**Hand-over after the visit: robot arm for machine-tending cells**

The customer is a start-up that sells ready-made cells to small machine shops. A robot loads a lathe or mill and unloads it. They want a floor-standing six-axis industrial robot arm, 50 a year, and the first cells must reach users soon. Their own fitters will look after them.

What they need:

- Payload 6 kg with gripper. Its centre of mass may lie 100 mm ahead of the tool face and 50 mm off its axis.
- Reach of at least 1.25 m from the column's axis to the wrist centre. The column turns at least 300°, and the wrist bends 120° either way.
- At least 90°/s at the three main joints and 200°/s at the wrist joints.
- Repeatability ±0.1 mm.
- With the wrist straight, the front 300 mm of the arm must enter a round opening of 220 mm.
- Tool face to ISO 9409-1-31.5-4-M5.
- The foundations exist: eight M16 anchors on a 440 mm circle, and two 10 mm pins opposite each other on that circle, each 5.5° from an anchor.
- Supply is 220 V. The motors together may be rated at 4.5 kW.
- Arm mass below 180 kg, as it goes in by workshop crane.

It works two shifts indoors, in dust and some oil mist but no washdown. It stands behind a fence, and nobody is inside while it runs. No grease may drip on the work. If power fails, the arm must stay where it is. If the control fails at full speed, the three main joints must still be stopped without wrecking the arm.

A fitter must be able to change any of the three main motors with the base still anchored. All wiring to the control cabinet should part at one connector at the foot. The cabinet is a separate job.

The designer's answer:

**What the load asks of each joint**

I start with the reach. An upper arm of 540 mm and a forearm 795 mm long, set 270 mm above the elbow, give √(795² + 270²) = 840 mm from elbow to wrist centre. With J2 25 mm ahead of the column axis, the full reach is 25 + 540 + 840 = 1,405 mm. At the required 1,250 mm the elbow is still bent 56° from straight, so the arm doesn't work at its dead point.

J2 carries the most. Stretched out level, the payload alone asks 6 × 9.81 × 1.6 = 94 N m. With some 58 kg of arm beyond the joint, I estimate 450 N m in all. A balancing spring would relieve this, but it adds a loaded part for fitters to handle, and a cycloidal reducer rated at 600 N m makes it unnecessary. Through 121:1 at 80 % efficiency lifting this slowly takes 450 / 121 / 0.8 = 4.6 N m at the motor. A 1 kW motor of 4.8 N m leaves almost nothing, so J2 gets 1.5 kW and 7.2 N m.

J3 needs about 175 N m by the same estimate. Its reducer gives 245 N m at 105:1, and the 1 kW motor then gives 2.1 N m. J1 carries no weight in torque, only inertia: about 64 kg m² stretched and loaded. At 450 N m it reaches 90°/s in 64 × 1.57 / 450 = 0.22 s. J1 and J3 share one motor type, which saves a spare.

At the wrist, the load's centre lies 220 mm ahead of J5. With the wrist's own weight, J5 needs about 14 N m of its 22. J4 sees about the same with the wrist bent, against 39. J6 needs 6 × 9.81 × 0.05 = 2.9 N m of 7.8. Strain wave units suit these torques. The six motors add up to 1 + 1.5 + 1 + 0.75 + 0.2 + 0.05 = 4.5 kW. Each has a spring-applied brake; J2's 14 N m holds 14 × 121 = 1,690 N m at the joint.

**Cables through a turning column**

A J1 motor on the column axis would be the simplest drive. The cables would then wrap round the neck: 340° at a radius of about 120 mm is 0.7 m of cable to pay out and take back. I use a hollow reducer instead and hang the motor 108 mm off centre. A 31-tooth pinion drives a 113-tooth gear, and with the reducer's 33:1 this makes 120:1. The cables rise through a steel tube with a PA12 liner of 43 mm bore, and a loose loop in the pedestal takes the twist.

The extra mesh costs play. With 0.1 mm of backlash at the 84.75 mm pitch radius, the tool at 1,525 mm moves 0.1 / 84.75 / 33 × 1,525 = 0.055 mm. By itself that fits into ±0.1 mm, provided the gear case holds the centres. Both gears are 42CrMo4, quenched and tempered before cutting, hobbed last and then nitrided, so no quench moves the teeth.

The pedestal is a welded S235 tube, 385 mm across with a 5 mm wall, between a floor flange and a top plate. The reducer's seat and the sole are machined after welding. A hatch leaves an opening 250 mm high and about 158 mm wide; the J1 motor with its pinion is 238 mm tall and 130 mm wide.

**One arm on one side**

The upper arm could be a fork round both joints. That needs a second bearing at each, in line with the first. I put a single arm on the far side and the motors on the near side, and let the reducers' own main bearings take the tilt.

With the arm upright and the forearm level, J1's peak of 1,200 N m twists the upper arm. An open channel 160 mm wide and 63 mm deep, with 8 and 11 mm walls, would see about 160 MPa. Closed to a box it sees 1,200,000 / (2 × 8,200 × 8) = 9 MPa away from the windows. So the arm is an A356 sand casting over one core, with a window over each circle of screws and a bulkhead beside it. J1's stop can put 45 kN × 150 mm = 6.75 kN m through it, or 51 MPa. The windows raise this locally, which has to be worked out and the first casting must show. Two thin covers only keep dirt out.

Shoulder and elbow are A356 sand castings too: patterns are quick to make and change, and 50 a year suits them. Turned 6061 adapters carry the J2 and J3 motors.

**A wrist that enters the door**

Motors for J5 and J6 at the elbow would keep the forearm light, but call for nested shafts and bevel gears. The J6 motor weighs 0.48 kg; carried in the wrist it costs 0.48 × 9.81 × 1.4 = 7 N m at J2. I accept that. It lies inside the wrist body, in line with the tool. The J5 motor lies across the forearm, with a 1:1 belt on 137.5 mm centres. The outermost points are the pulley hubs, 91 mm from the forearm axis, so the front passes a 182 mm circle.

A J4 motor straight behind its reducer would lie over the elbow's crest, where the lifting eye has to be. It goes beside the sleeve instead, with a belt on 150 mm centres. A hollow C45 shaft runs in the reducer's crossed rollers and a ball bearing 180 mm ahead of the plate. About 70 N m of static bending gives 7.5 MPa at its circlip groove, far below C45's fatigue limit even with the notch.

Forearm, wrist body and J4 plate are milled from 6061: no tooling, and bores that share an axis come out true. The tool flange is C45, as its threads see many tool changes.

**When the control fails**

J1 to J3 get hard stops with polyurethane buffers just past their ranges. At full speed J1 brings ½ × 64 × 2.58² = 213 J from the arm; rotor, gears and a motor still driving add to it. I estimate 45, 35 and 30 kN at J1, J2 and J3, but the full load on buffers, cast lugs and reducers has to be worked out. Keys in pockets take these forces, so the screws don't carry them in shear.

**Cables, assembly and service**

One connector on the far side of the pedestal brings in power, brakes, encoders and earth. Above J1 the trunk runs outside, in free bows past J2 and J3, where it can be seen and changed. The wrist lead loops under the neck and enters the forearm's side.

The pedestal is built first: J1 reducer from above, then the large gear, its case and the motor with its pinion from below. Turntable, shoulder and J2 drive follow. The upper arm is slung and screwed to J2's output, and the elbow comes from the bench with its reducer; its motor follows. Then J4, forearm and wrist go on from the front. O-rings and shaft seals close the grease rooms of J1, J2, J3 and J6, and a shaft seal closes J4's sleeve. J1 to J3 have grease inlets and outlets, so their grease can be renewed. Their life at two shifts isn't shown; it has to be worked out from the cells' cycle.

The J2 and J3 brakes sit in their motors. **The arm must be slung before either motor comes off.** A sling can slip or be forgotten, and some 58 kg would then come down on the fitter. So J2 and J3 each need a locking pin that carries the joint while its motor is off, with enough play to rock the joint as the new motor's gear goes into mesh; its size and place have to be worked out.

**Against the brief**

- Payload: met on rated torque; the J2 and J3 loads rest on estimated masses. The tilting load on the reducers' bearings is still to be checked against their ratings.
- Reach 1,405 mm, column 340°, wrist ±135°: met.
- Speed: met. 90°/s needs about 1,815 rpm at J2, and 200°/s needs 2,667 rpm at J5 and J6, all below rated motor speed. The top speeds of 130 to 165°/s at the main joints, and 300 to 400°/s at the wrist, run J1 to J3, J5 and J6 above rated speed, so their torque there must be confirmed.
- Repeatability: to be tested, once the play of all six joints has been summed against ±0.1 mm.
- 220 mm opening: met, 182 mm.
- Tool face (four M5 on 31.5 mm), anchors (eight 18 mm holes on 440 mm), 220 V and 4.5 kW: met.
- Pins: the two 10 mm holes lie 5.5° clockwise of an anchor, seen from above; the buyer has yet to confirm that side.
- Mass: budget 145 kg. The pieces may come nearer 160, still below 180; to be weighed. One M12 eye bolt, good for 340 kg, lifts it.
- Holding on power failure: met by the brakes, with 1,690 N m against 450 at J2, 14 × 105 = 1,470 against 175 at J3, and over seven times the load at J4 to J6.
- Stops: not met yet, as a folded forearm can strike the shoulder or pedestal before J2 or J3 meets its stop; to be tested once the angles are changed. The J4 plate's screws are sized for a crash. If all of J3's 30 kN × 97 mm = 2.9 kN m went through the plate, it would tip over an edge of its seat, with two screws 30 mm and two 11 mm from that edge. The outer two would see 2,900 / 2 / (30 + 11² / 30) = 43 kN each. M8 screws would bear only 36.6 × 0.97 = 36 kN, so all four are M10 of class 12.9, which bear 58 × 0.97 = 56 kN each. Their 20 mm of thread in the casting bears about 27 × 20 × 0.12 = 65 kN. The two rows are staggered to make room for the heads. The elbow's own mass takes a share of the blow; even so, these screws and the buffers are renewed after a crash.
- Dust and oil mist: to be tested.
- Grease: to be tested. J5, and J4 on its belt side, rely on the bought units' own seals.
- Main motors changed on site: met at J1, not yet at J2 and J3, which need their locking pins first. One connector: met. The J1 motor closes the gear case from below, so grease lost with it must be made up.
- First cells soon: open; the makers' delivery times for reducers, motors and castings have to be asked.

Some weak spots stay open. The J5 belt runs bare in dust and oil mist and relies on the fence; it needs a cover. J4 to J6 have no hard stops, so a runaway J4 or J5 can tear its leads; both need stops. Changing the J6 motor means taking the wrist's front off, which I accept, as the brief names only the main motors.

The worst is at the main joints. With the upper arm far back, or leaning forward, a folded forearm can reach the shoulder or pedestal, and only the controller prevents it. The stops of J2 and J3 must be set closer, until no pose between them allows this; the angles have to be worked out, and they cost working room near the column.

The model that follows has neither the closer stops nor the locking pins yet. Next come:

1. The stop angles of J2 and J3: they hold up release, and the crash test waits for them.
2. The locking pins: they hold up release too, as fitters will change motors.
3. The cover of the J5 belt, and the stops of J4 and J5.

design.py (build123d, millimetres) builds the pieces and their assembly, and ends with product, the parts list, where each made piece names the folder of its shop programs. Its other words: bodies: what moves as one, the first standing still; joins: how the copies of a body hold; joints: a tree, each at 0 in the pose drawn; couples: gears, screws, belts and cables; cables: drawn only; order: each copy with the way it comes from, and how far; show: about six seconds of the product at work; stands: false if it is held, hung or bolted down; mounted: what a wall, door or bench holds; yearly: how many are made in a year; spec: the ratings, loads, sizes and flows of such a product; drives: what moves each axis; tools: tool points with their payload; tolerances: datums, sizes and fits that matter, by piece. Part 1 of 5:

FILE: design.py
"""Six-axis arm for 6 kg on a welded pedestal: three cycloidal main axes, a belt-driven strain wave wrist."""
import math
from collections import namedtuple
from functools import cache

from build123d import *


# ---------------------------------------------------------------- Axes
# The arm reaches toward -x. "Near" is the motor side (-y), "far" the side of the upper arm (+y).
J2_AHEAD, J2_HEIGHT = 25, 630
ARM_LENGTH = 540
J4_RISE, J4_SIDE = 270, 60
FOREARM_LENGTH = 795
TOOL_LENGTH = 120
J1_POSE, J2_POSE = -10, 31.5  # from the middle of J1's travel; back from upright
J1_TRAVEL = 170  # each way
J2_FORWARD, J2_BACK = 120, 105  # from upright
J3_DOWN, J3_UP = 60, 222  # from the pose; the J4 plate would meet the shoulder ring at 230
J4_TRAVEL, J5_TRAVEL, J6_TRAVEL = 180, 135, 360  # each way
PAYLOAD = 6

# ---------------------------------------------------------------- Standard sizes
PITCH = {3: 0.5, 4: 0.7, 5: 0.8, 6: 1, 8: 1.25, 10: 1.5, 12: 1.75}
TAP_DRILL = {3: 2.5, 4: 3.3, 5: 4.2, 6: 5, 8: 6.8, 10: 8.5, 12: 10.2}
CLEARANCE = {3: 3.4, 4: 4.5, 5: 5.5, 6: 6.6, 8: 9, 10: 11}
COUNTERBORE = {3: 6, 4: 8, 5: 10, 6: 11, 8: 15, 10: 18}
HEAD = {3: (5.5, 2.5), 4: (7, 3), 5: (8.5, 4), 6: (10, 5), 8: (13, 6), 10: (16, 8)}  # ISO 4762: diameter, key
KEYS = {8: (3, 1.2), 14: (5, 2), 19: (6, 2.5), 22: (6, 2.5)}  # DIN 6885, by shaft: width, height over the shaft
PLAY = 0.04  # off each pilot's diameter
CLOSE_PLAY = 0.02  # off the pilots between a main motor and its reducer, which centre the input gear
LEAD_IN = 0.5
CORD, REBATE_WIDTH, REBATE_DEPTH = 2, 2.8, 1.55  # O-rings lie in a rebate round the pilot that they seal
THIN_CORD, THIN_WIDTH, THIN_DEPTH = 1.5, 2, 1.15
PLUG_RING = (8, 12, 1)  # DIN 7603, under each grease plug
SET_PLAY, WIDE_PLAY = 0.3, 0.1  # off the pilots of wrist ring and J4 sleeve: each centres on its bearing before its screws go in
PRESS = 0.02  # off the seats of dowels
BEARING_SEAT, BEARING_JOURNAL = 0.005, 0.01  # interference of outer and inner rings: K7 and k5
DOWEL, DOWEL_LENGTH = MAIN_PIN = 8, 24
FOREARM_PIN, WRIST_PIN = (6, 12), (4, 10)  # a dowel clocks every link on its reducer's output
ZERO_WIDTH, ZERO_DEPTH = 6, 3  # at the zero of J2 to J6 a gauge blade fits a groove on each side of the joint
DRAFT, CAST_BLEND, CAST_STOCK = 1.5, 4, 3

# ---------------------------------------------------------------- Bought drives
Plug = namedtuple("Plug", "socket height pitch d grip length bend nose")
MS_PLUG = Plug(28.6, 16, 1.41, 35, 9, 66, 30, 42)  # MS 3102 size 18 receptacle, 1 1/8-18 UNEF
M17_PLUG, M12_PLUG = Plug(17, 12, 1, 22, 7, 46, 20, 28), Plug(12, 10, 1, 15, 6, 36, 14, 24)

Servo = namedtuple("Servo", "name side corners flat pilot pilot_h pcd m flange length cap cap_h shaft shaft_l rotor stack brake bearing grams seal plug")
SERVO_130 = Servo("AC servo motor 130 frame, 1 kW, 4.8 N m, 220 V, with oil seal, thermal protector, 24 V brake 14 N m and 17 bit absolute encoder",
                  130, 165, 84, 110, 6, 145, 8, 12, 142, 86, 48, 22, 45, 66, 46, 34, (25, 47, 12), 6200, (25, 40, 5), MS_PLUG)
SERVO_130_LONG = SERVO_130._replace(name=SERVO_130.name.replace("1 kW, 4.8 N m", "1.5 kW, 7.2 N m"), length=162, stack=68, grams=7300)
SERVO_80 = Servo("AC servo motor 80 frame, 750 W, 2.4 N m, 220 V, with thermal protector, 24 V brake 3.2 N m and 17 bit absolute encoder",
                 80, 104, 52, 70, 3, 90, 6, 8, 180, 62, 20, 19, 40, 40, 70, 40, (20, 42, 12), 3200, None, M17_PLUG)
SERVO_60 = Servo("AC servo motor 60 frame, 200 W, 0.64 N m, 220 V, with thermal protector, 24 V brake 1.3 N m and 17 bit absolute encoder",
                 60, 80, 40, 50, 3, 70, 4, 7, 80, 50, 17, 14, 35, 30, 24, 20, (15, 28, 7), 1200, None, None)
SERVO_40 = Servo("AC servo motor 40 frame, 50 W, 0.16 N m, 220 V, with oil seal, thermal protector, 24 V brake 0.32 N m and 17 bit absolute encoder",
                 40, 53, 24, 30, 3, 46, 4, 5, 70, 35, 16, 8, 20, 19, 20, 22, (10, 19, 5), 480, (10, 17, 3), None)
SHOULDER_GAP = 2  # from a motor's pilot to the shoulder of its shaft
OUTLET, LEAD_PITCH = (7, 12, 11), 6  # the two leads of a motor without a socket leave rearward from a low hood on its side

Cycloid = namedtuple("Cycloid", "name ratio body flange flange_t pcd m rear height output out_pcd out_m race cranks crank pinion bore grams")
J1_REDUCER = Cycloid("hollow cycloidal reducer, 222 case, 33 to 1, 490 N m", 33, 190, 222, 20, 208, 8, 28, 36, 164, 138, 10, 77, 57, 20, 70, 57, 14600)  # RV-50C class
J2_REDUCER = Cycloid("two-stage cycloidal reducer, 190 case, 121 to 1, 600 N m", 121, 160, 190, 20, 175, 8, 22, 36, 134, 108, 10, 62, 35, 20, 20, 22, 8900)  # RV-60N class
J3_REDUCER = Cycloid("two-stage cycloidal reducer, 145 case, 105 to 1, 245 N m", 105, 120, 145, 16, 133, 6, 20, 30, 100, 76, 8, 44, 27, 15, 20, 22, 4200)  # RV-25N class
CASE_SCREWS, OUTPUT_SCREWS, OUTPUT_THREAD = 16, 12, 18
RING_PINS, PIN_D, RACE_WIDTH, PLANET_WIDTH = 40, 5, 9, 8
HUB_D, HUB_PCD, HUB_DEPTH, HUB_T = 118, 104, 47, 8  # flange on the hollow reducer's input
GREASE_WAY_R, OUTPUT_PIN_INSET = 51, 12  # the hollow reducer's way for grease; each output's pin hole, inside its circle of screws

Wave = namedtuple("Wave", "name ratio flange flange_t pcd count m sunk rear rear_h body top output height out_pcd out_angles out_m out_t pilot cup shaft shaft_l grams pin_pcd pin_angle")
J4_REDUCER = Wave("strain wave reducer, input shaft unit 25, 50 to 1, 39 N m", 50, 115, 10, 102, 12, 4, 0, 90, 16, 94, 33, 80, 36, 68, range(0, 360, 45), 5, 14, 40, 63, 14, 43, 1700, 68, 22.5)
J5_REDUCER = Wave("strain wave reducer, input shaft unit 17, 80 to 1, 22 N m", 80, 84, 7, 74, 8, 3, 3, 60, 4, 64, 26, 50, 30, 24, range(0, 360, 45), 4, 12, 0, 43, 14, 28, 650, 40, 0)
J6_REDUCER = Wave("strain wave reducer, unit 14, 80 to 1, 7.8 N m", 80, 66, 24, 57, 8, 3, 6, 40, 3, 66, 24, 40, 36, 29, (75, 105, 165, 195, 255, 285), 3, 19, 20, 36, 8, 0, 480, 31, 0)

BELT_PITCH, BELT_WIDTH, BELT_BACK, BELT_LAND = 5, 9, 1.17, 0.57  # HTD 5M
BELT_TOOTH = ((0.58, 1.94), (1.07, 1.6), (1.43, 0.97), (1.6, 0))
J4_BELT, J5_BELT = 450, 425
PULLEY_TEETH, PULLEY_FLANGE, PULLEY_RIM, PULLEY_FACE, PULLEY_HUB, PULLEY_HUB_L = 30, 52, 1.5, 11, 36, 8
PULLEY_WIDTH = PULLEY_FACE + 2 * PULLEY_RIM
J4_CENTRES, J5_CENTRES = ((belt - PULLEY_TEETH * BELT_PITCH) / 2 for belt in (J4_BELT, J5_BELT))
SET_SCREW, SET_SCREW_LENGTH = 4, 6

# ---------------------------------------------------------------- Pedestal
FLOOR_D, FLOOR_BORE, FLOOR_T, FLOOR_EDGE = 480, 371, 25, 2
ANCHOR_PCD, ANCHOR_D, ANCHORS = 440, 18, 8  # M16 anchors
SOLE_PAD, SOLE_RIM, SOLE_RELIEF = 64, 10, 10  # the faced sole bears round each anchor
BASE_PIN, BASE_PIN_DEPTH, BASE_PIN_ANGLE = 10, 16, 5.5  # two H7 holes for the pins of the foundation
GROOVE_WIDTH, GROOVE_DEPTH, GROOVE_START = 5, 2, 202
TUBE_D, TUBE_WALL, TUBE_SUNK, TUBE_PLAY = 385, 5, 6, 0.8
PEDESTAL_TOP, TOP_T, TOP_STEP, TOP_EDGE = 386, 20, 2, 10
TOP_UNDER, SEAT_Z, SEAT_D = PEDESTAL_TOP - TOP_T, PEDESTAL_TOP - 1, J1_REDUCER.flange + 4  # the J1 reducer stands on a spot face
TUBE_FOOT = FLOOR_T - TUBE_SUNK
TUBE_HEIGHT = TOP_UNDER + TOP_STEP - TUBE_FOOT
FRAME_W, FRAME_H, FRAME_T, FRAME_WALL, FRAME_FACE, FRAME_Z = 146, 130, 24, 14, 196, 125  # connector frame
WINDOW_ANGLE, WINDOW_H = 46, FRAME_H + 0.2
PANEL_T = 6
HATCH_AT, HATCH_ANGLE, HATCH_Z, HATCH_H, HATCH_T, HATCH_LAP = 20, 50, 181, 250, 3, 20  # the way out for the J1 motor
INLET_CUT, INLET_HOLES, INLET_FLANGE, INLET_Y, INLET_HEIGHT = (82, 35), (103, 32), (113, 43), 29, 29  # size 16B bulkhead housing
INLET_MODULES = (-16, 4, 5, 6, 2.5), (8, 3, 8, 3.4, 1), (23, 3, 8, 3.4, 1)  # power, and twice brakes and encoders: x, columns, rows, pitch, pin
BATTERY, BATTERY_AT, BATTERY_HOLES, CELL = (74, 34, 12), (15, -31), 66, (14.5, 50.5)  # two ER14505 cells
SHELF, SHELF_AT, SHELF_HOLES = (76, 12, 70), (15, -1), 50  # behind the connector; its clips take the twist of J1 off the contacts
SHELF_CLIPS_X, SHELF_CLIP_IN = (45, -14), 60  # of the trunk, and of the two J2 leads
EARTH_AT, LUG_T, WASHER_T = (-42, -34), 1, 0.6  # each earth terminal lies on a toothed washer, on a spot that is masked from the paint

# J1 gear stage
# Both gears are cut last, in quenched and tempered steel, and go out for nitriding, which needs no quench and so keeps the backlash.
MODULE, PINION_TEETH, GEAR_TEETH, BACKLASH = 1.5, 31, 113, 0.05  # off the teeth of each gear: 0.06 at the tool in all
J1_CENTRES = MODULE * (PINION_TEETH + GEAR_TEETH) / 2
J1_MOTOR_Z = 300
GEAR_WIDTH, GEAR_PILOT, GEAR_BORE, GEAR_SHOULDER = 16, 7, 59, 75
GEAR_Z = SEAT_Z - HUB_DEPTH + GEAR_PILOT - GEAR_WIDTH
PINION_HUB, PINION_HUB_L, PINION_WIDTH = 37, 20, 19
CASE_FLANGE_D, CASE_FLANGE_T, CASE_WALL, CASE_FLOOR, CASE_BLOCK, CASE_EARS, CASE_PCD = 260, 12, 7, 22, 134, 176, 238
CASE_ANGLES, CASE_REACH = (55, 88, 136, 180, 224, 272, 305), 182  # the case passes the floor flange's bore
CASE_ROOM, CASE_ROOM_R = 114, 20
CASE_CORD, CASE_GROOVE, CASE_GROOVE_DEPTH, CASE_GROOVE_OFF = 4, 5, 3.1, 4.5
GEAR_BEARING = (70, 90, 10)  # the centre gear runs between this bearing and the reducer's own
GEAR_BEARING_Z = J1_MOTOR_Z + CASE_FLOOR - GEAR_BEARING[2]
CABLE_TUBE_PILOT, CABLE_TUBE_GROOVE, CABLE_TUBE_CONE = 12, 7, (1.9, 6)  # DIN 3760 lead-in for the seal's lip
CABLE_TUBE_D, CABLE_TUBE_BORE, CABLE_TUBE_L, CABLE_TUBE_FLANGE, CABLE_TUBE_T, CABLE_TUBE_PCD = 55, 49, 128, 78, 4, 68
TUBE_SEAL = (CABLE_TUBE_D, 72, 8)
LINER_BORE, LINER_PLAY, LINER_BELL, LINER_RIM = 43, 0.25, 12, 2  # the tube's plastic liner, with a bell mouth where the cables bend in
LINER_BARB, LINER_NOSE, LINER_SLIT, LINER_FINGERS = 0.7, 5, (2, 30), 6

# ---------------------------------------------------------------- Turntable and shoulder
DISC_D, DISC_T, DISC_PILOT, DISC_BORE, DISC_POCKET, DISC_EDGE = 380, 38, 2, 81, 26, 2
DISC_Z = SEAT_Z + J1_REDUCER.height - DISC_PILOT
DISC_TOP = DISC_Z + DISC_T
DISC_SCREW_SUNK, DISC_RIM = 12, 12
NOTCH_AT, NOTCH_R, NOTCH_DEPTH = 112, 50, 18  # in the far rim; the upper arm swings into it while its forward buffer gives
DISC_RIBS, DISC_RIB, J1_ZERO_R = (44, 136, 224), 24, 165  # at J1's zero an 8 mm gauge pin drops through the last rib into the top plate
Stop = namedtuple("Stop", "length width bevel height key sunk holes")
STOP_TOOTH = Stop(64, 13, 4.5, 31, (64, 72, 12), 10, 48)  # J1: one in the top plate, one in the turntable
STOP_BLOCK = Stop(34, 50, 30, 60, (20, 44, 8), 8, 24)  # J2 and J3: met by the lugs of the upper arm
STOP_M, STOP_SCREW_SUNK, DOG_SCREW_SUNK, KEY_PLAY, KEY_GAP = 10, 21, 13, 0.1, 0.5
J1_PAD, J2_PAD, J3_PAD = (62, 28, 12), (36, 45, 30), (36, 45, 20)
J1_STOP_R, J2_STOP_R, J3_STOP_R = 150, 115, 97
J1_STOP_AT, J3_LUG_TURN, STOP_PAST = 112, -20, 34
J3_LUG_SPREAD = (360 - J3_DOWN - J3_UP) / 2 - STOP_PAST  # the lug is a wedge, so that one block ends both ways of J3
FOOT_HALF, FOOT_REAR_HALF, FOOT_FRONT, FOOT_TAPER, FOOT_REAR, FOOT_T, FOOT_RISE = 168, 138, -26, 82, 124, 25, 3
FOOT_NOTCH = (90, 24)
TUNNEL_X, TUNNEL = -8, (36, 26)  # the trunk passes under the saddle to a clip at the far rim of the disc
DISC_CLIP_AT, DISC_CLIP_TURN = (15, 161), 150
FOOT_BOLTS = ((150, -13), (150, 8), (116, 111))  # and their mirror images
FOOT_DOWEL = (122, -13)
WEB_Y, WEB_HALF, WEB_HOLLOWS, SADDLE_HALF = (34, 70), 162, (600, 190), 70
SADDLE_ROOM_Y, SADDLE_WALL, CORE_PRINT = (40, 82), 12, 30  # cored from the foot

# Along J2 and J3, from the middle of the pedestal
MOTOR_Y, ADAPTER_Y, RING_Y, RING_BACK, BOSS_Y, OUTPUT_Y, SCREW_SEAT_Y, ARM_NEAR, ARM_FAR = -14, 12, 26, 96, 107, 110, 129, 164, 227
Adapter = namedtuple("Adapter", "flange boss spigot room pcd count plug")
J2_ADAPTER = Adapter(262, 195, 214, 180, 240, 16, 82)
J3_ADAPTER = Adapter(226, 180, 182, 166, 206, 8, 77)
ADAPTER_WALL, ADAPTER_SPIGOT = 24, 5
SHOULDER_D, SHOULDER_ROOM, SHOULDER_WEB_Y, SHOULDER_PARTING = 268, 200, 46, 52
ELBOW_D, ELBOW_NECK, ELBOW_STEP_Y, ELBOW_ROOM, ELBOW_ROOM_Y = 230, 174, 56, 140, 54
J2_SEAT_Y, J3_SEAT_Y = OUTPUT_Y - J2_REDUCER.height, OUTPUT_Y - J3_REDUCER.height
OUTLET_SEAL = 30

# ---------------------------------------------------------------- Upper arm: x across, z along
ARM_ROOT_R, ARM_TIP_R = 94, 100
ARM_BOW, ARM_KNEE = (-126, 300), 190  # the crown of the front edge, and where it turns in
ARM_THROAT, ARM_HEEL, ARM_NAPE = 136, 24, -31  # angles at which the edges meet the round ends
ARM_BLEND, ARM_EDGE = 40, 6
ARM_SIDE, ARM_WALL, ARM_WINDOW = 11, 8, 132  # the arm is cast as a closed box, with a window over each circle of screws
ARM_RIBS, ARM_RIB_WAY = ((-20, 110), (-26, 444)), (70, 24)  # a bulkhead stands beside each window; the core passes through it
J2_BOSS, J2_CUP, J3_BOSS, J3_CUP = 160, 134, 134, 106
LUG_WIDTH, J2_LUG, J3_LUG = 20, 128, 112
COVER_D, COVER_T, COVER_PCD, COVER_M, COVER_SCREWS, COVER_PORT = 170, 3, 152, 5, 6, 30  # the covers only keep dirt out; each has a way to the grease outlet
ARM_CLIP_AT, ARM_CLIP_TURN, ARM_EARTH_AT = (24, 400), 35, (-30, 410)

# ---------------------------------------------------------------- Elbow: x and z from J3
ELBOW_WEB_Y, ELBOW_WALL, ELBOW_PARTING = 30, 10, 38
PLATE_FRONT, PLATE_BACK, PLATE_T, PLATE_BOSS, PLATE_BOSS_H = -168, -128, 16, 132, 3
PLATE_R, PLATE_RIM, PLATE_FOOT, PLATE_LUG_R, PLATE_BLOCK = 98, 18, 95, 56, (56, 108)
LEDGE_Z = J4_RISE - PLATE_FOOT
CREST_Z = 232
ELBOW_WEB = ((86, 72), (-58, CREST_Z), (PLATE_BACK, CREST_Z), (PLATE_BACK, LEDGE_Z), (-165, LEDGE_Z), (-165, 120), (-104, 80), (-70, 30))
ELBOW_POCKET = ((-30, 125), (-30, 183), (-52, 208), (-96, 208), (-96, 160), (-152, 160), (-152, 128), (-92, 90))
ELBOW_BAY = ((-6, 90), (64, 78), (-6, 156))
# The robot is lifted by one DIN 580 M12 eye bolt (340 kg) in the crest of the web, with its brakes closed, J1 in the middle, the upper arm 7 degrees back
# and the forearm level: the eye then stands 770 mm over the centre of mass, and the robot hangs within 3 degrees of level. The eye is taken out for work
LIFT_M, LIFT_AT, LIFT_SEAT, LIFT_SUNK, LIFT_THREAD = 12, (-80, 63), 32, 2.5, 23
PLATE_BOLTS, PLATE_BOLT_SUNK = ((10, 18), (84, 65)), 10  # either side of the middle; below J4
BELT_TAKE_UP, PLATE_WAIST = 2, 22
NUT_SLOT, NUT_SUNK = (8, 10.2), 5.5  # holds an M6 nut by its flats
GUARD_T, GUARD_WALL, GUARD_R, GUARD_SKIRT = 4, 3, 34, 22  # the skirt ends over the tips of the motor's screws
GUARD_START, GUARD_FOOT, GUARD_GAP, GUARD_ANGLES = 82.5, 70, 2, (-45, 50, 130, 200)
JUNCTION, DISTRIBUTOR, JUNCTION_X = (24, 44, 42), (42, 44, 18), 104  # both are moulded on the harness
EAR_HOLES, EAR_WIDTH, EAR_T, PORT_PITCH = 56, 12, 4, 20
ELBOW_CLIP_AT, WEB_CLIP_AT, WEB_EARTH_AT = (-20, 174), (-18, 136), (-19, 172)

# Along J4, ahead of the plate's face
SLEEVE_STEPS = ((190, 29), (168, 66), (128, 187), (116, 206))  # diameter, end
SLEEVE_ROOMS, SLEEVE_PCD, SLEEVE_CLIP_R = ((PLATE_BOSS, 58), (114, 152)), 148, 48
J4_BEARING, J4_BEARING_AT, J4_SEAL = (50, 72, 12), 180, (50, 72, 8)
CIRCLIP_T, CIRCLIP_GROOVE, CIRCLIP_WIDTH = 2, 47, 2.15  # DIN 471, 50 x 2
SHAFT_START = PLATE_BOSS_H + J4_REDUCER.height
SHAFT_D, SHAFT_FLANGE_T, SHAFT_BORE, SHAFT_ROOM, SHAFT_PCD = 56, 8, 25, (35, 110), 37
NECK_START, NECK_LENGTH, NECK_SOCKET, NECK_FLOOR, NECK_PILOT, NECK_BORE, NECK_PCD = 208, 112, 45, 12, 54, 49, 66
NECK_D, NECK_WAIST, NECK_STUB, NECK_FLARE = 84, 76, 80, 90
NECK_ANGLES = (45, 135, 225, 315)
SHAFT_END = NECK_START + NECK_SOCKET

# ---------------------------------------------------------------- Forearm and wrist: x back from J5, y from J4
ROOT_X = FOREARM_LENGTH + PLATE_FRONT - NECK_START - NECK_LENGTH
FOREARM_H, FOREARM_NEAR, FOREARM_FAR, FOREARM_EDGE = 92, -55, 52, 1.5
FORK_GAP, FORK_END, POCKET_R = 70, 95, 9.5
CHAMBER_START, ROOT_WALL, SIDE_WALL, NEAR_WALL = 101, 14, 7, 8
GROMMET_X, GROMMET_HOLE, GROMMET_D = 255, 54, 62
SLIDE, SLIDE_HOLES, SLIDE_BORE, MOTOR_WINDOW = (92, 80, 8), (78, 64), 24, (66, 62)
TENSIONER, TENSIONER_X, TENSIONER_HOLES = (10, 30, 9), 197, 20
DISTRIBUTOR_X, FOREARM_CLIP_AT = 201, (299, 23)
DRIVER_HOLE = 16  # through the fork's end, in line with each screw of the root
J5_ZERO_AT, J6_ZERO_ANGLE = (10, 41), -22.5
LID_T, LID_HEIGHT, LID_WIDTH, LID_END, LID_EDGE, LID_WALL = 3, 16, 74, 185, 4, 4
LID_SCREWS_X = (0, 75, 150, 225, 300)
J5_PULLEY_Y = -67
WRIST_D, WRIST_WIDTH, WRIST_FACE, WRIST_PILOT, WRIST_HOLE = 90, 68, 30, 2, 33
MOTOR_POCKET, MOTOR_POCKET_R, MOTOR_POCKET_END = 42, 6.5, 36
LEAD_GROOVE, BUSH_Y, BUSH_T = 18, 39, 5  # the way in for the J6 motor's hood; the bush that grips its leads
J5_BEARING, J5_BEARING_Y = (50, 65, 7), 41
RING_D, RING_BORE, RING_END, RING_PCD = 54, 30, 53, 39
NOSE_D, NOSE_END, NOSE_SPIGOT, NOSE_PCD, NOSE_SCREW_SEAT, J6_MOTOR_AT = 66, 64, 62, 55, 42, 51
NOSE_TURN = 22.5  # the adapter's screws stand clear of the lead's groove
TOOL_D, TOOL_PCD, TOOL_M, TOOL_RECESS, TOOL_RECESS_DEPTH, TOOL_PIN, TOOL_SCREW_SUNK = 40, 31.5, 5, 20, 6, 5, 10  # ISO 9409-1-31.5-4-M5
TOOL_START = NOSE_END + J6_REDUCER.height
OUTPUT_RECESS, TOOL_STEP, TOOL_GAP = 5, 16, 0.2  # an O-ring round a step on the tool flange's pilot shuts the driver's way into the J6 grease
TRUNK_D, LEAD_D, THIN_D, CLIP_T, CLIP_REACH = 16, 9, 5, 1.5, 9
TWIST_AT, TWIST_R, TUNNEL_R = (-22, 140), 70, 55  # the loop in the pedestal that lets J1 turn; the trunk's bend into the tunnel
BEND_Z = DISC_TOP + TUNNEL[1] / 2 - TUNNEL_R
LOOP_AT, LOOP_R = (-405, 0, 186), 32  # the loop that lets J4 turn

# ---------------------------------------------------------------- Frames and hole patterns
UP, DOWN, NEAR, FAR, AHEAD, BEHIND = (0, 0, 1), (0, 0, -1), (0, -1, 0), (0, 1, 0), (-1, 0, 0), (1, 0, 0)
STANDING, HANGING = (Align.CENTER, Align.CENTER, Align.MIN), (Align.CENTER, Align.CENTER, Align.MAX)


def face(way, x=0, y=0, z=0):
    """A frame at x, y, z whose own z looks the given way."""
    return Location(Plane(origin=(x, y, z), x_dir=NEAR if way[0] else BEHIND, z_dir=way))


def turned(angle):
    return Rot(0, 0, angle)


def raised(height):
    return Pos(0, 0, height)


def polar(frame, pcd, angles):
    return [frame * turned(angle) * Pos(pcd / 2, 0, 0) for angle in angles]


def circle(frame, pcd, count, start=0):
    return polar(frame, pcd, [start + 360 * k / count for k in range(count)])


def grid(frame, width, height):
    """Four corners of a rectangle, or the two ends of a line."""
    return [frame * Pos(x, y, 0) for x in sorted({-width / 2, width / 2}) for y in sorted({-height / 2, height / 2})]


def lifted(places, height):
    return [place * raised(height) for place in places]


BASE = turned(-J1_POSE)
TURNTABLE = Location()
SHOULDER = Pos(-J2_AHEAD, 0, J2_HEIGHT)
ARM = SHOULDER * Rot(0, J2_POSE, 0)
ELBOW = Pos((ARM * raised(ARM_LENGTH)).position)
WRIST = ELBOW * Pos(-FOREARM_LENGTH, J4_SIDE, J4_RISE)
PLATE = face(AHEAD, PLATE_FRONT, J4_SIDE, J4_RISE)  # in the elbow: z along the forearm, x toward the J4 motor, y up
PANEL = face(FAR, y=FRAME_FACE, z=FRAME_Z) * turned(180)
J1_MOTOR = face(UP, J1_CENTRES, 0, J1_MOTOR_Z)
J4_MOTOR = PLATE * face(DOWN, J4_CENTRES)
SLIDE_SEAT = face(NEAR, J5_CENTRES, FOREARM_NEAR)
TENSIONER_SEAT = face(NEAR, TENSIONER_X, FOREARM_NEAR)
WRIST_HALF = WRIST_WIDTH / 2 - WRIST_PILOT
J5_SEAT = face(FAR, y=-WRIST_HALF - J5_REDUCER.height)
NOSE = face(AHEAD)

J1_STOP = turned(J1_STOP_AT) * face(UP, J1_STOP_R, 0, PEDESTAL_TOP)
J1_DOG = turned(J1_STOP_AT + 180) * face(DOWN, J1_STOP_R, 0, DISC_Z)
J1_ZERO = turned(DISC_RIBS[-1]) * Pos(J1_ZERO_R, 0)
RING_FACE = face(FAR, y=RING_BACK)
J2_STOPS = polar(RING_FACE, 2 * J2_STOP_R, (-90 - J2_FORWARD - STOP_PAST, -90 + J2_BACK + STOP_PAST))
J3_LUG_POSE = 90 + J2_POSE - J3_LUG_TURN
J3_STOP, = polar(RING_FACE, 2 * J3_STOP_R, [J3_LUG_POSE + J3_LUG_SPREAD + J3_DOWN + STOP_PAST])
CASE_HOLES = polar(face(DOWN, z=TOP_UNDER), CASE_PCD, CASE_ANGLES) + grid(face(DOWN, J1_CENTRES + 45, 0, TOP_UNDER), 0, CASE_EARS - 20)
# Grease goes in at the floor of the gear case, rises through the reducer, and comes out at its output flange.
J1_INLET, J1_OUTLET = face(DOWN, -70, 30, J1_MOTOR_Z), face(UP, 0, -GREASE_WAY_R, SEAT_Z + J1_REDUCER.height)
ANCHOR_HOLES = circle(raised(FLOOR_T), ANCHOR_PCD, ANCHORS)
BASE_PINS = circle(face(DOWN), ANCHOR_PCD, 2, BASE_PIN_ANGLE)
HATCH_LAP_ANGLE = math.degrees(HATCH_LAP / (TUBE_D / 2))
HATCH_HOLES = [turned(HATCH_AT + side * (HATCH_ANGLE + HATCH_LAP_ANGLE) / 2) * face(BEHIND, TUBE_D / 2, 0, HATCH_Z + level * (HATCH_H + HATCH_LAP) / 2)
               for side in (-1, 0, 1) for level in (-1, 0, 1) if side or level]
FOOT_HOLES = [face(UP, side * x, y, DISC_TOP) for x, y in FOOT_BOLTS for side in (-1, 1)]
FOOT_DOWELS = grid(face(UP, 0, FOOT_DOWEL[1], DISC_TOP), 2 * FOOT_DOWEL[0], 0)
FOOT_CLIP = face(UP, 64, -16, DISC_TOP + FOOT_T) * turned(90)
DISC_CLIP = face(UP, *DISC_CLIP_AT, DISC_TOP) * turned(DISC_CLIP_TURN)
PANEL_HOLES = grid(Location(), FRAME_W - FRAME_WALL, FRAME_H - FRAME_WALL) + grid(Location(), FRAME_W - FRAME_WALL, 0)  # none stands over the anchor below
INLET_SCREWS = grid(Pos(0, INLET_Y, PANEL_T), *INLET_HOLES)
BATTERY_SEAT, EARTH_SEAT = face(DOWN, *BATTERY_AT), face(DOWN, *EARTH_AT)
SHELF_SCREWS = grid(Pos(*SHELF_AT), SHELF_HOLES, 0)
SHELF_CLIPS = [face(FAR, x, SHELF_AT[1] + SHELF[1] / 2, -SHELF_CLIP_IN) * turned(turn) for x, turn in zip(SHELF_CLIPS_X, (180, 0))]
FRAME_EARTH = face(DOWN, 0, (FRAME_H - FRAME_WALL) / 2, -FRAME_T) * turned(-90)
PLATE_HOLES = [Pos(side * off, -below) for off, below in zip(*PLATE_BOLTS) for side in (-1, 1)]
PLATE_DOWEL = Pos(0, -sum(PLATE_BOLTS[1]) / 2, PLATE_FRONT - PLATE_BACK)
GUARD_HOLES = [Pos(hole.position) * face(DOWN) for hole in polar(raised(PLATE_FRONT - PLATE_BACK), 2 * PLATE_R - PLATE_RIM, GUARD_ANGLES)]
ELBOW_JUNCTION = face(FAR, JUNCTION_X, ELBOW_STEP_Y)
ELBOW_EARTH = face(FAR, WEB_EARTH_AT[0], RING_BACK, WEB_EARTH_AT[1]) * turned(90)
WEB_CLIP = face(FAR, WEB_CLIP_AT[0], RING_BACK, WEB_CLIP_AT[1]) * turned(-70)
ELBOW_CLIP = face(NEAR, ELBOW_CLIP_AT[0], ELBOW_WEB_Y, ELBOW_CLIP_AT[1]) * turned(42)
LIFT_EYE = face(UP, *LIFT_AT, CREST_Z)
ELBOW_THREADS = circle(face(NEAR, y=RING_Y), J3_ADAPTER.pcd, J3_ADAPTER.count, 180 / J3_ADAPTER.count)
OPEN_THREADS = [hole for hole in ELBOW_THREADS if hole.position.Z < ELBOW_NECK / 2]  # those clear of the web run through the ring
SLEEVE_CLIP = face(UP, SLEEVE_CLIP_R, 0, SLEEVE_STEPS[-1][1])
SHAFT_PIN, NECK_PIN = turned(30) * Pos(SHAFT_PCD / 2, 0), Pos(NECK_PCD / 2, 0)
DISTRIBUTOR_SEAT = face(FAR, DISTRIBUTOR_X, FOREARM_NEAR + NEAR_WALL)
PORTS = grid(raised(DISTRIBUTOR[2]), PORT_PITCH, PORT_PITCH)
DRIVER_HOLES = polar(face(AHEAD, FORK_END), NECK_PCD, NECK_ANGLES)
FOREARM_CLIP = face(NEAR, FOREARM_CLIP_AT[0], FOREARM_NEAR, FOREARM_CLIP_AT[1]) * turned(110)
LID_PITCH = FOREARM_H - SIDE_WALL
LID_HOLES = [hole for x in LID_SCREWS_X for hole in grid(face(FAR, x, FOREARM_FAR), 0, LID_PITCH)] + [face(FAR, -LID_PITCH / 2, FOREARM_FAR)]


def motor_holes(frame, servo):
    return circle(frame, servo.pcd, 4, 45)


def case_holes(frame, unit):
    count = unit.count if isinstance(unit, Wave) else CASE_SCREWS
    return circle(frame, unit.pcd, count, 180 / count)


def output_holes(frame, unit):
    return polar(frame, unit.out_pcd, unit.out_angles) if isinstance(unit, Wave) else circle(frame, unit.out_pcd, OUTPUT_SCREWS, 15)


def output_pin(frame, unit):
    pcd, angle = (unit.pin_pcd, unit.pin_angle) if isinstance(unit, Wave) else (unit.out_pcd - 2 * OUTPUT_PIN_INSET, 60)
    return polar(frame, pcd, [angle])[0]


def stop_holes(stop, *places):
    return [hole for place in places for hole in grid(place, 0, stop.holes)]


# ---------------------------------------------------------------- Features; a place lies on the face that the tool enters, and looks out of it
def bore(places, d, depth):
    with Locations(places):
        Cylinder(d / 2, depth, align=HANGING, mode=Mode.SUBTRACT)


def boss(places, d, height):
    with Locations(places):
        Cylinder(d / 2, height, align=STANDING)


def seat(places, d, depth):
    """A bore that locates something, with its lead-in."""
    bore(places, d, depth)
    with Locations(places):
        Cone(d / 2, d / 2 + LEAD_IN, LEAD_IN, align=HANGING, mode=Mode.SUBTRACT)


def sealed_seat(place, d, depth):
    """A seat with an O-ring's rebate round its mouth."""
    bore(place, d + 2 * REBATE_WIDTH, REBATE_DEPTH)
    seat(place * raised(-REBATE_DEPTH), d, depth - REBATE_DEPTH)


def tapped(places, m, depth):
    """A blind thread; the drill goes three pitches further."""
    bore(places, m, depth)
    bore(places, TAP_DRILL[m], depth + 3 * PITCH[m])


def screw_holes(places, m, depth, sunk=0):
    bore(places, CLEARANCE[m], depth)
    if sunk:
        bore(places, COUNTERBORE[m], sunk)


def pin_hole(place, pin, fit):
    """A reamed hole for half of a dowel; it is pressed in where the fit is negative."""
    seat(place, pin[0] + fit, pin[1] / 2 + 1)


def pin_slot(place, pin):
    """A slot along a place's x for half of a dowel, which so clocks the link and leaves the centring to its register."""
    with BuildSketch() as slot:
        SlotCenterToCenter(1, pin[0] + PRESS)
    extrude(place * slot.sketch, -pin[1] / 2 - KEY_GAP, mode=Mode.SUBTRACT)


def zero_groove(place, start, end):
    """A groove for the mastering gauge along a place's x; its round ends reach from start to end."""
    with BuildSketch() as groove:
        with Locations(((start + end) / 2, 0)):
            SlotOverall(end - start, ZERO_WIDTH)
    extrude(place * groove.sketch, -ZERO_DEPTH, mode=Mode.SUBTRACT)


def recess(place, width, height, radius, depth):
    with BuildSketch() as outline:
        RectangleRounded(width, height, radius)
    extrude(place * outline.sketch, -depth, mode=Mode.SUBTRACT)


def key_pocket(place, stop, gap=0):
    length, width, radius = stop.key
    recess(place, length + KEY_PLAY, width + KEY_PLAY, radius + KEY_PLAY / 2, stop.sunk + gap)


def block_seat(place):
    """A stop block stands on the face."""
    key_pocket(place, STOP_BLOCK, KEY_GAP)
    tapped(stop_holes(STOP_BLOCK, place * raised(-STOP_BLOCK.sunk - KEY_GAP)), STOP_M, 25)


def broken(corners):
    """The corners (radius, z) of a half section; a third number chamfers that corner."""
    points = []
    for before, corner, after in zip((corners[-1], *corners), corners, (*corners[1:], corners[0])):
        if len(corner) == 2:
            points.append(corner)
            continue
        for other in (before, after):
            step = corner[2] / math.dist(corner[:2], other[:2])
            points.append(tuple(a + (b - a) * step for a, b in zip(corner[:2], other[:2])))
    return points


def half_section(*corners):
    with BuildSketch(Plane.XZ) as half:
        Polygon(*broken(corners), align=None)
    return half.sketch


def ring_section(inner, outer, bottom, top, edge=0):
    corners = (inner / 2, bottom), (outer / 2, bottom), (outer / 2, top), (inner / 2, top)
    return half_section(*[(*corner, edge) if edge and corner[0] else corner for corner in corners])


def across(y):
    """A sketch plane square to J2 and J3, with x and z as they are; it looks toward the near side."""
    return Plane.XZ.offset(-y)


def gear_outline(teeth):
    """Involute teeth of 20 degrees, the first on the x axis."""
    pitch_r, pressure = MODULE * teeth / 2, math.radians(20)
    base_r, tip_r, root_r = pitch_r * math.cos(pressure), pitch_r + MODULE - 0.02, pitch_r - 1.25 * MODULE
    start_r = max(base_r, root_r)

    def flank(r, tooth, side):
        roll = math.acos(min(base_r / r, 1))
        half = (math.pi * MODULE / 2 - BACKLASH) / (2 * pitch_r) + math.tan(pressure) - pressure - math.tan(roll) + roll
        angle = 2 * math.pi * tooth / teeth + side * half
        return r * math.cos(angle), r * math.sin(angle)

    edges = []
    for k in range(teeth):
        for side in (-1, 1):
            edges.append(Edge.make_three_point_arc(*[flank(r, k, side) for r in (start_r, pitch_r, tip_r)]))
            if start_r > root_r:
                edges.append(Edge.make_line(flank(root_r, k, side), flank(start_r, k, side)))
        edges += [Edge.make_line(flank(tip_r, k, -1), flank(tip_r, k, 1)), Edge.make_line(flank(root_r, k, 1), flank(root_r, k + 1, -1))]
    return Face(Wire(edges))


def keyway(shaft, bottom, top):
    width, height = KEYS[shaft]
    with Locations((0, 0, bottom)):
        Box(shaft / 2 + height + 0.3, width + PLAY, top - bottom, align=(Align.MIN, Align.CENTER, Align.MIN), mode=Mode.SUBTRACT)


def key(shaft, bottom, top):
    width, height = KEYS[shaft]
    with Locations((shaft / 4, 0, bottom)):
        Box(shaft / 4 + height, width, top - bottom, align=(Align.MIN, Align.CENTER, Align.MIN))


# ================================================================ Pedestal
def make_floor_flange():
    with BuildPart() as flange:
        seat_r = (TUBE_D + TUBE_PLAY) / 2
        revolve(half_section((FLOOR_BORE / 2, 0), (FLOOR_D / 2, 0), (FLOOR_D / 2, FLOOR_T, FLOOR_EDGE), (seat_r, FLOOR_T), (seat_r, TUBE_FOOT), (FLOOR_BORE / 2, TUBE_FOOT)), Axis.Z)
        bore(ANCHOR_HOLES, ANCHOR_D, FLOOR_T)
        with BuildSketch() as relief:
            Circle(FLOOR_D / 2 - SOLE_RIM)
            with PolarLocations(0, ANCHORS):
                Rectangle(FLOOR_D, SOLE_PAD, align=(Align.MIN, Align.CENTER), mode=Mode.SUBTRACT)
            fillet(relief.vertices(), POCKET_R)
        extrude(amount=SOLE_RELIEF, mode=Mode.SUBTRACT)
        seat(BASE_PINS, BASE_PIN, BASE_PIN_DEPTH)
        with BuildSketch(Plane.XY.offset(FLOOR_T)):  # run-off grooves between the anchors
            with PolarLocations(FLOOR_D / 2, ANCHORS, 180 / ANCHORS):
                SlotOverall(FLOOR_D - 2 * GROOVE_START, GROOVE_WIDTH)
        extrude(amount=-GROOVE_DEPTH, mode=Mode.SUBTRACT)
    return flange.part


def curved(inner, outer, middle, height, at, angle):
    """A piece of a tube's wall."""
    return Solid.revolve(ring_section(inner, outer, middle - height / 2, middle + height / 2).rotate(Axis.Z, at - angle / 2).face(), angle, Axis.Z)


def make_pedestal_tube():
    with BuildPart() as tube:
        revolve(ring_section(TUBE_D - 2 * TUBE_WALL, TUBE_D, 0, TUBE_HEIGHT), Axis.Z)
        for z, height, at, angle in ((FRAME_Z, WINDOW_H, 90, WINDOW_ANGLE), (HATCH_Z, HATCH_H, HATCH_AT, HATCH_ANGLE)):
            add(curved(TUBE_D / 2, 2 * TUBE_D, z - TUBE_FOOT, height, at, angle), mode=Mode.SUBTRACT)
        bore([raised(-TUBE_FOOT) * hole for hole in HATCH_HOLES], 5, 2 * TUBE_WALL)
    return tube.part


def make_hatch():
    with BuildPart() as hatch:
        add(curved(TUBE_D, TUBE_D + 2 * HATCH_T, HATCH_Z, HATCH_H + 2 * HATCH_LAP, HATCH_AT, HATCH_ANGLE + 2 * HATCH_LAP_ANGLE))
        screw_holes(lifted(HATCH_HOLES, HATCH_T), 5, 2 * HATCH_T)
    return hatch.part


def make_top_plate():
    with BuildPart() as plate:
        boss(raised(TOP_UNDER + TOP_STEP), TUBE_D, TOP_T - TOP_STEP)
        fillet(plate.edges().sort_by(Axis.Z)[-1], TOP_EDGE)
        boss(raised(TOP_UNDER), TUBE_D - 2 * TUBE_WALL - TUBE_PLAY, TOP_STEP)
        bore(raised(PEDESTAL_TOP), SEAT_D, PEDESTAL_TOP - SEAT_Z)
        sealed_seat(raised(SEAT_Z), J1_REDUCER.body, TOP_T)
        tapped(case_holes(raised(SEAT_Z), J1_REDUCER), J1_REDUCER.m, 12)  # blind, as they lie over the grease
        key_pocket(J1_STOP, STOP_TOOTH)
        screw_holes(stop_holes(STOP_TOOTH, J1_STOP), STOP_M, TOP_T)
        pin_hole(J1_ZERO * raised(PEDESTAL_TOP), MAIN_PIN, 0)
        bore(CASE_HOLES, 8, TOP_T)
    return plate.part


def make_connector_frame():
    with BuildPart() as frame:
        with BuildSketch():
            Rectangle(FRAME_W, FRAME_H)
            RectangleRounded(FRAME_W - 2 * FRAME_WALL, FRAME_H - 2 * FRAME_WALL, 6.5, mode=Mode.SUBTRACT)
        extrude(amount=-FRAME_T)
        tapped([*PANEL_HOLES, FRAME_EARTH], 5, 11)
    return frame.part


def make_connector_plate():
    with BuildPart() as plate:
        with BuildSketch():
            RectangleRounded(FRAME_W, FRAME_H, 4)
            with Locations((0, INLET_Y)):
                RectangleRounded(*INLET_CUT, 2, mode=Mode.SUBTRACT)
        extrude(amount=PANEL_T)
        screw_holes(lifted(PANEL_HOLES + SHELF_SCREWS, PANEL_T), 5, PANEL_T)
        bore(INLET_SCREWS, 4, PANEL_T)
        bore(grid(BATTERY_SEAT, BATTERY_HOLES, 0), 3, PANEL_T)
        bore(EARTH_SEAT, 5, PANEL_T)
    return plate.part


def make_harness_shelf():
    with BuildPart() as shelf:
        with Locations(SHELF_AT):
            Box(*SHELF, align=HANGING)
        tapped(SHELF_SCREWS, 5, 12)
        bore(SHELF_CLIPS, 5, SHELF[1])
    return shelf.part


def case_seal_line(off=0):
    """The middle of the O-ring's groove round the room of the gears, or a line beside it."""
    out = CASE_GROOVE_OFF + off
    with BuildSketch(Plane.XY.offset(TOP_UNDER)) as line:
        Circle(J1_REDUCER.body / 2 + out)
        with Locations((J1_CENTRES, 0)):
            RectangleRounded(CASE_ROOM + 2 * out, CASE_ROOM + 2 * out, CASE_ROOM_R + out)
        fillet([v for v in line.vertices() if abs(math.hypot(v.X, v.Y) - J1_REDUCER.body / 2 - out) < 0.001 and v.X > 0], POCKET_R - off)
    return line.sketch.face()


def make_gear_case():
    height = TOP_UNDER - J1_MOTOR_Z
    with BuildPart() as case:
        with BuildSketch(Plane.XY.offset(J1_MOTOR_Z)) as body:
            Circle(J1_REDUCER.body / 2 + CASE_WALL)
            with Locations((J1_CENTRES, 0)):
                Rectangle(CASE_BLOCK, CASE_BLOCK)
            fillet([v for v in body.vertices() if abs(v.Y) > 1], POCKET_R)
        extrude(amount=height)
        with BuildSketch(Plane.XY.offset(TOP_UNDER)) as flange:
            Circle(CASE_FLANGE_D / 2)
            Rectangle(J1_CENTRES + CASE_BLOCK / 2, CASE_EARS, align=(Align.MIN, Align.CENTER))
            fillet([v for v in flange.vertices() if abs(v.Y) > 1], POCKET_R)
        extrude(amount=-CASE_FLANGE_T)
        Cylinder(CASE_REACH, PEDESTAL_TOP, align=STANDING, mode=Mode.INTERSECT)
        seat(raised(TOP_UNDER), J1_REDUCER.body, height - CASE_FLOOR)
        with BuildSketch(Plane.XY.offset(TOP_UNDER)):
            with Locations((J1_CENTRES, 0)):
                RectangleRounded(CASE_ROOM, CASE_ROOM, CASE_ROOM_R)
        extrude(amount=CASE_FLOOR - height, mode=Mode.SUBTRACT)
        extrude(case_seal_line(CASE_GROOVE / 2) - case_seal_line(-CASE_GROOVE / 2), CASE_GROOVE_DEPTH, dir=DOWN, mode=Mode.SUBTRACT)
        sealed_seat(face(DOWN, J1_CENTRES, 0, J1_MOTOR_Z), SERVO_130.pilot, CASE_FLOOR)
        seat(face(DOWN, z=J1_MOTOR_Z), TUBE_SEAL[1], TUBE_SEAL[2])
        seat(raised(J1_MOTOR_Z + CASE_FLOOR), GEAR_BEARING[1], GEAR_BEARING[2] + 1)  # the outer ring floats
        bore(face(DOWN, z=J1_MOTOR_Z), CABLE_TUBE_D + 4, CASE_FLOOR)
        tapped(motor_holes(face(DOWN, J1_CENTRES, 0, J1_MOTOR_Z), SERVO_130), SERVO_130.m, 15)
        screw_holes(lifted(CASE_HOLES, CASE_FLANGE_T), 8, CASE_FLANGE_T)
        bore(J1_INLET, 8, CASE_FLOOR)
    return case.part


GEAR_TIP_R, GEAR_JOURNAL_R, GEAR_HUB_END = MODULE * (GEAR_TEETH / 2 + 1), (GEAR_BEARING[0] + BEARING_JOURNAL) / 2, GEAR_BEARING_Z - GEAR_Z
GEAR_SECTION = (
    (GEAR_BORE / 2, GEAR_HUB_END, LEAD_IN), (GEAR_JOURNAL_R, GEAR_HUB_END, 1), (GEAR_JOURNAL_R, GEAR_HUB_END + GEAR_BEARING[2]), (GEAR_SHOULDER / 2, GEAR_HUB_END + GEAR_BEARING[2]),
    (GEAR_SHOULDER / 2, 0, 2), (GEAR_TIP_R, 0, 1), (GEAR_TIP_R, GEAR_WIDTH, 1), (HUB_D / 2, GEAR_WIDTH, LEAD_IN), (HUB_D / 2, GEAR_WIDTH - GEAR_PILOT), (GEAR_BORE / 2, GEAR_WIDTH - GEAR_PILOT))


def make_centre_gear():
    with BuildPart() as gear:
        extrude(raised(GEAR_HUB_END) * gear_outline(GEAR_TEETH), GEAR_WIDTH - GEAR_HUB_END, dir=UP)
        revolve(half_section(*GEAR_SECTION), Axis.Z, mode=Mode.INTERSECT)
        screw_holes(circle(face(DOWN), HUB_PCD, 6), 5, GEAR_WIDTH)
    return gear.part


PINION_LENGTH = PINION_HUB_L + PINION_WIDTH
PINION_SECTION = (
    (SERVO_130.shaft / 2, 0, LEAD_IN), (PINION_HUB / 2, 0, LEAD_IN), (PINION_HUB / 2, PINION_HUB_L), (MODULE * (PINION_TEETH / 2 + 1), PINION_HUB_L),
    (MODULE * (PINION_TEETH / 2 + 1), PINION_LENGTH), (SERVO_130.shaft / 2, PINION_LENGTH))
PINION_SCREW = face(BEHIND, PINION_HUB / 2, 0, PINION_HUB_L / 2)


def make_pinion():
    with BuildPart() as pinion:
        revolve(half_section((0, 0), (PINION_HUB / 2, 0, LEAD_IN), (PINION_HUB / 2, PINION_HUB_L), (0, PINION_HUB_L)), Axis.Z)
        extrude(raised(PINION_HUB_L) * gear_outline(PINION_TEETH), PINION_WIDTH, dir=UP)
        seat(face(DOWN), SERVO_130.shaft, PINION_LENGTH)
        keyway(SERVO_130.shaft, 0, PINION_LENGTH)
        bore(PINION_SCREW, SET_SCREW, PINION_HUB / 2)
    return pinion.part


TUBE_PILOT_R, TUBE_GROOVE_R = (J1_REDUCER.bore - PLAY) / 2, J1_REDUCER.bore / 2 - THIN_DEPTH

CABLE_TUBE_SECTION = (
    (CABLE_TUBE_BORE / 2, -CABLE_TUBE_L, LEAD_IN), (CABLE_TUBE_D / 2 - CABLE_TUBE_CONE[0], -CABLE_TUBE_L), (CABLE_TUBE_D / 2, CABLE_TUBE_CONE[1] - CABLE_TUBE_L),
    (CABLE_TUBE_D / 2, -CABLE_TUBE_PILOT - 3), (TUBE_PILOT_R, -CABLE_TUBE_PILOT),
    (TUBE_PILOT_R, -CABLE_TUBE_GROOVE), (TUBE_GROOVE_R, -CABLE_TUBE_GROOVE), (TUBE_GROOVE_R, THIN_WIDTH - CABLE_TUBE_GROOVE), (TUBE_PILOT_R, THIN_WIDTH - CABLE_TUBE_GROOVE),
    (TUBE_PILOT_R, 0), (CABLE_TUBE_FLANGE / 2, 0), (CABLE_TUBE_FLANGE / 2, CABLE_TUBE_T, LEAD_IN), (CABLE_TUBE_BORE / 2, CABLE_TUBE_T))


def make_cable_tube():
    with BuildPart() as tube:
        revolve(half_section(*CABLE_TUBE_SECTION), Axis.Z)
        screw_holes(circle(raised(CABLE_TUBE_T), CABLE_TUBE_PCD, 3), 4, CABLE_TUBE_T)
    return tube.part


def make_tube_liner():
    """It is pushed up the cable tube until its fingers snap over the flange."""
    bottom, top = -CABLE_TUBE_L - 2 * LINER_PLAY, CABLE_TUBE_T
    inner, outer, barb = LINER_BORE / 2, CABLE_TUBE_BORE / 2 - LINER_PLAY, CABLE_TUBE_BORE / 2 + LINER_BARB
    rim, mouth, tip = inner + LINER_BELL + LINER_RIM, bottom - LINER_BELL - LINER_RIM, top + LINER_NOSE
    with BuildPart() as liner:
        with BuildSketch(Plane.XZ) as wall:
            Polygon((inner, mouth), (rim, mouth), (rim, bottom), (outer, bottom), (outer, top), (barb, top), (barb, top + 1), (outer - LINER_PLAY, tip), (inner, tip), align=None)
            fillet(wall.vertices().sort_by_distance((inner, mouth))[0], LINER_BELL)
            fillet(wall.vertices().sort_by_distance((inner, tip))[0], LINER_RIM)
        revolve(axis=Axis.Z)
        with BuildSketch(Plane.XY.offset(tip)):
            with PolarLocations(outer, LINER_FINGERS):
                Rectangle(LINER_BELL, LINER_SLIT[0])
        extrude(amount=-LINER_SLIT[1], mode=Mode.SUBTRACT)
    return liner.part


def keyed_wedge(stop):
    """A stop's x runs outward from the joint's axis, and its key lies below z = 0."""
    flare = stop.length / 2 * math.tan(math.radians(stop.bevel))
    with BuildPart() as wedge:
        with BuildSketch():
            Polygon(*[(end * stop.length / 2, side * (stop.width / 2 + end * flare)) for end, side in ((-1, -1), (1, -1), (1, 1), (-1, 1))], align=None)
        extrude(amount=stop.height)
        with BuildSketch():
            RectangleRounded(*stop.key)
        extrude(amount=-stop.sunk)
        chamfer(wedge.faces().sort_by(Axis.Z)[0].edges(), LEAD_IN)
    return wedge.part


def make_stop_tooth():
    with BuildPart() as tooth:
        add(keyed_wedge(STOP_TOOTH))
        bore(stop_holes(STOP_TOOTH, Location()), STOP_M, STOP_TOOTH.sunk)
    return tooth.part


def make_stop_block():
    with BuildPart() as block:
        add(keyed_wedge(STOP_BLOCK))
        screw_holes(stop_holes(STOP_BLOCK, raised(STOP_BLOCK.height)), STOP_M, STOP_BLOCK.height + STOP_BLOCK.sunk, STOP_SCREW_SUNK)
    return block.part


# ================================================================ Turntable and shoulder
DISC_SLOT = output_pin(raised(DISC_Z + DISC_PILOT), J1_REDUCER) * face(DOWN)
DISC_NOTCH = turned(NOTCH_AT) * Pos(DISC_D / 2 - NOTCH_DEPTH + NOTCH_R, 0)


def make_turntable_disc():
    with BuildPart() as disc:
        boss(raised(DISC_Z), DISC_D, DISC_T)
        bore(DISC_NOTCH * raised(DISC_TOP), 2 * NOTCH_R, DISC_T)
        chamfer(disc.edges().filter_by(GeomType.CIRCLE), DISC_EDGE)
        with BuildSketch(Plane.XY.offset(DISC_Z)) as pockets:
            Circle(DISC_D / 2 - DISC_RIM)
            with Locations(DISC_NOTCH):
                Circle(NOTCH_R + DISC_RIM, mode=Mode.SUBTRACT)
            Circle(J1_REDUCER.output / 2 + 14, mode=Mode.SUBTRACT)
            with Locations((0, -2)):
                Rectangle(DISC_D, 46, mode=Mode.SUBTRACT)
            for angle, width in (*[(angle, DISC_RIB) for angle in DISC_RIBS], (J1_STOP_AT + 180, STOP_TOOTH.key[1] + DISC_RIB)):
                with Locations(turned(angle)):
                    Rectangle(DISC_D, width, align=(Align.MIN, Align.CENTER), mode=Mode.SUBTRACT)
            fillet(pockets.vertices(), POCKET_R)
        extrude(amount=DISC_POCKET, mode=Mode.SUBTRACT)
        seat(face(DOWN, z=DISC_Z), J1_REDUCER.output, DISC_PILOT)
        bore(raised(DISC_TOP), DISC_BORE, DISC_T)
        screw_holes(output_holes(raised(DISC_TOP), J1_REDUCER), J1_REDUCER.out_m, DISC_T, DISC_SCREW_SUNK)
        tapped(FOOT_HOLES, 10, 22)
        bore(DISC_CLIP, 5, DISC_T - DISC_POCKET)
        seat(FOOT_DOWELS, DOWEL - PRESS, DOWEL_LENGTH / 2 + 3)
        pin_slot(DISC_SLOT, MAIN_PIN)
        bore(J1_OUTLET * face(DOWN), COUNTERBORE[8], DISC_T)
        seat(J1_ZERO * raised(DISC_TOP), DOWEL, DISC_T)
        bore(J1_ZERO * face(DOWN, z=DISC_Z), COUNTERBORE[5], 5)
        key_pocket(J1_DOG, STOP_TOOTH)
        screw_holes(stop_holes(STOP_TOOTH, J1_DOG * face(DOWN, z=-DISC_T)), STOP_M, DISC_T, DOG_SCREW_SUNK)
    return disc.part


def drafted(sketch, parting, near, far):
    """A cast wall from y = near to far, with draft both ways from the parting."""
    outline = across(parting) * sketch
    extrude(outline, parting - near, dir=NEAR, taper=1)
    extrude(outline, far - parting, dir=FAR, taper=1)


@cache
def shoulder_casting(stock=0):
    """The outside of the shoulder bracket, with stock on the faces that are milled."""
    foot_top, ring_r = DISC_TOP + FOOT_T + FOOT_RISE, SHOULDER_D / 2
    with BuildSketch() as hub:  # the ring on its saddle
        with Locations((-J2_AHEAD, foot_top + 22)):
            Rectangle(2 * SADDLE_HALF, 60)
        with Locations(Pos(-J2_AHEAD, J2_HEIGHT) * turned(-90)):
            Circle(ring_r)
        fillet(hub.vertices().group_by(Axis.Y)[1], 12)
    with BuildSketch() as web:
        with BuildLine():
            left, right = ((-J2_AHEAD + side * (ring_r - 5), J2_HEIGHT - 12) for side in (-1, 1))
            Polyline((-WEB_HALF, foot_top + 14), (-WEB_HALF, foot_top - 8), (WEB_HALF, foot_top - 8), (WEB_HALF, foot_top + 14))
            RadiusArc((WEB_HALF, foot_top + 14), right, WEB_HOLLOWS[1])
            Line(right, left)
            RadiusArc(left, (-WEB_HALF, foot_top + 14), WEB_HOLLOWS[0])
        make_face()
    slope = math.tan(math.radians(1))
    front, rear = (SHOULDER_PARTING - FOOT_FRONT) * slope, (FOOT_REAR - SHOULDER_PARTING) * slope
    with BuildPart() as casting:
        with BuildSketch(Plane.XY.offset(DISC_TOP - 2 * stock)):
            half = (FOOT_HALF - front, FOOT_FRONT), (FOOT_HALF, SHOULDER_PARTING), (FOOT_HALF - front / 2, FOOT_TAPER), (FOOT_REAR_HALF, FOOT_REAR)
            Polygon(*half, *[(-x, y) for x, y in half[::-1]], align=None)
        extrude(amount=2 * FOOT_T)
        with BuildSketch(Plane.YZ):
            under = DISC_TOP - stock
            Polygon((FOOT_FRONT, under), (SHOULDER_PARTING, under - front), (FOOT_REAR, under), (FOOT_REAR, foot_top + front - rear),
                    (SHOULDER_PARTING, foot_top + front), (FOOT_FRONT, foot_top), align=None)
        extrude(amount=FOOT_HALF + 1, both=True, mode=Mode.INTERSECT)
        drafted(hub.sketch, SHOULDER_PARTING, RING_Y - stock, RING_BACK + stock)
        drafted(web.sketch, SHOULDER_PARTING, *WEB_Y)
        for y in WEB_Y:  # blends between the web and what it stands on
            fillet([e for e in level_edges(casting, y) if inside_corner(casting, e)], CAST_BLEND)
    return casting.part


@cache
def saddle_core():
    """The room under the ring, and the print by which its core lies in the mould."""
    with BuildSketch() as outline:
        with Locations((-J2_AHEAD, DISC_TOP - CORE_PRINT)):
            Rectangle(2 * (SADDLE_HALF - SADDLE_WALL), J2_HEIGHT - DISC_TOP, align=(Align.CENTER, Align.MIN))
        with Locations((-J2_AHEAD, J2_HEIGHT)):
            Circle(SHOULDER_D / 2 - CAST_BLEND, mode=Mode.SUBTRACT)
        fillet(outline.vertices(), 2 * CAST_BLEND)
    with BuildPart() as core:
        drafted(outline.sketch, SHOULDER_PARTING, *SADDLE_ROOM_Y)
        for y in SADDLE_ROOM_Y:
            fillet(level_edges(core, y), CAST_BLEND)
    return core.part
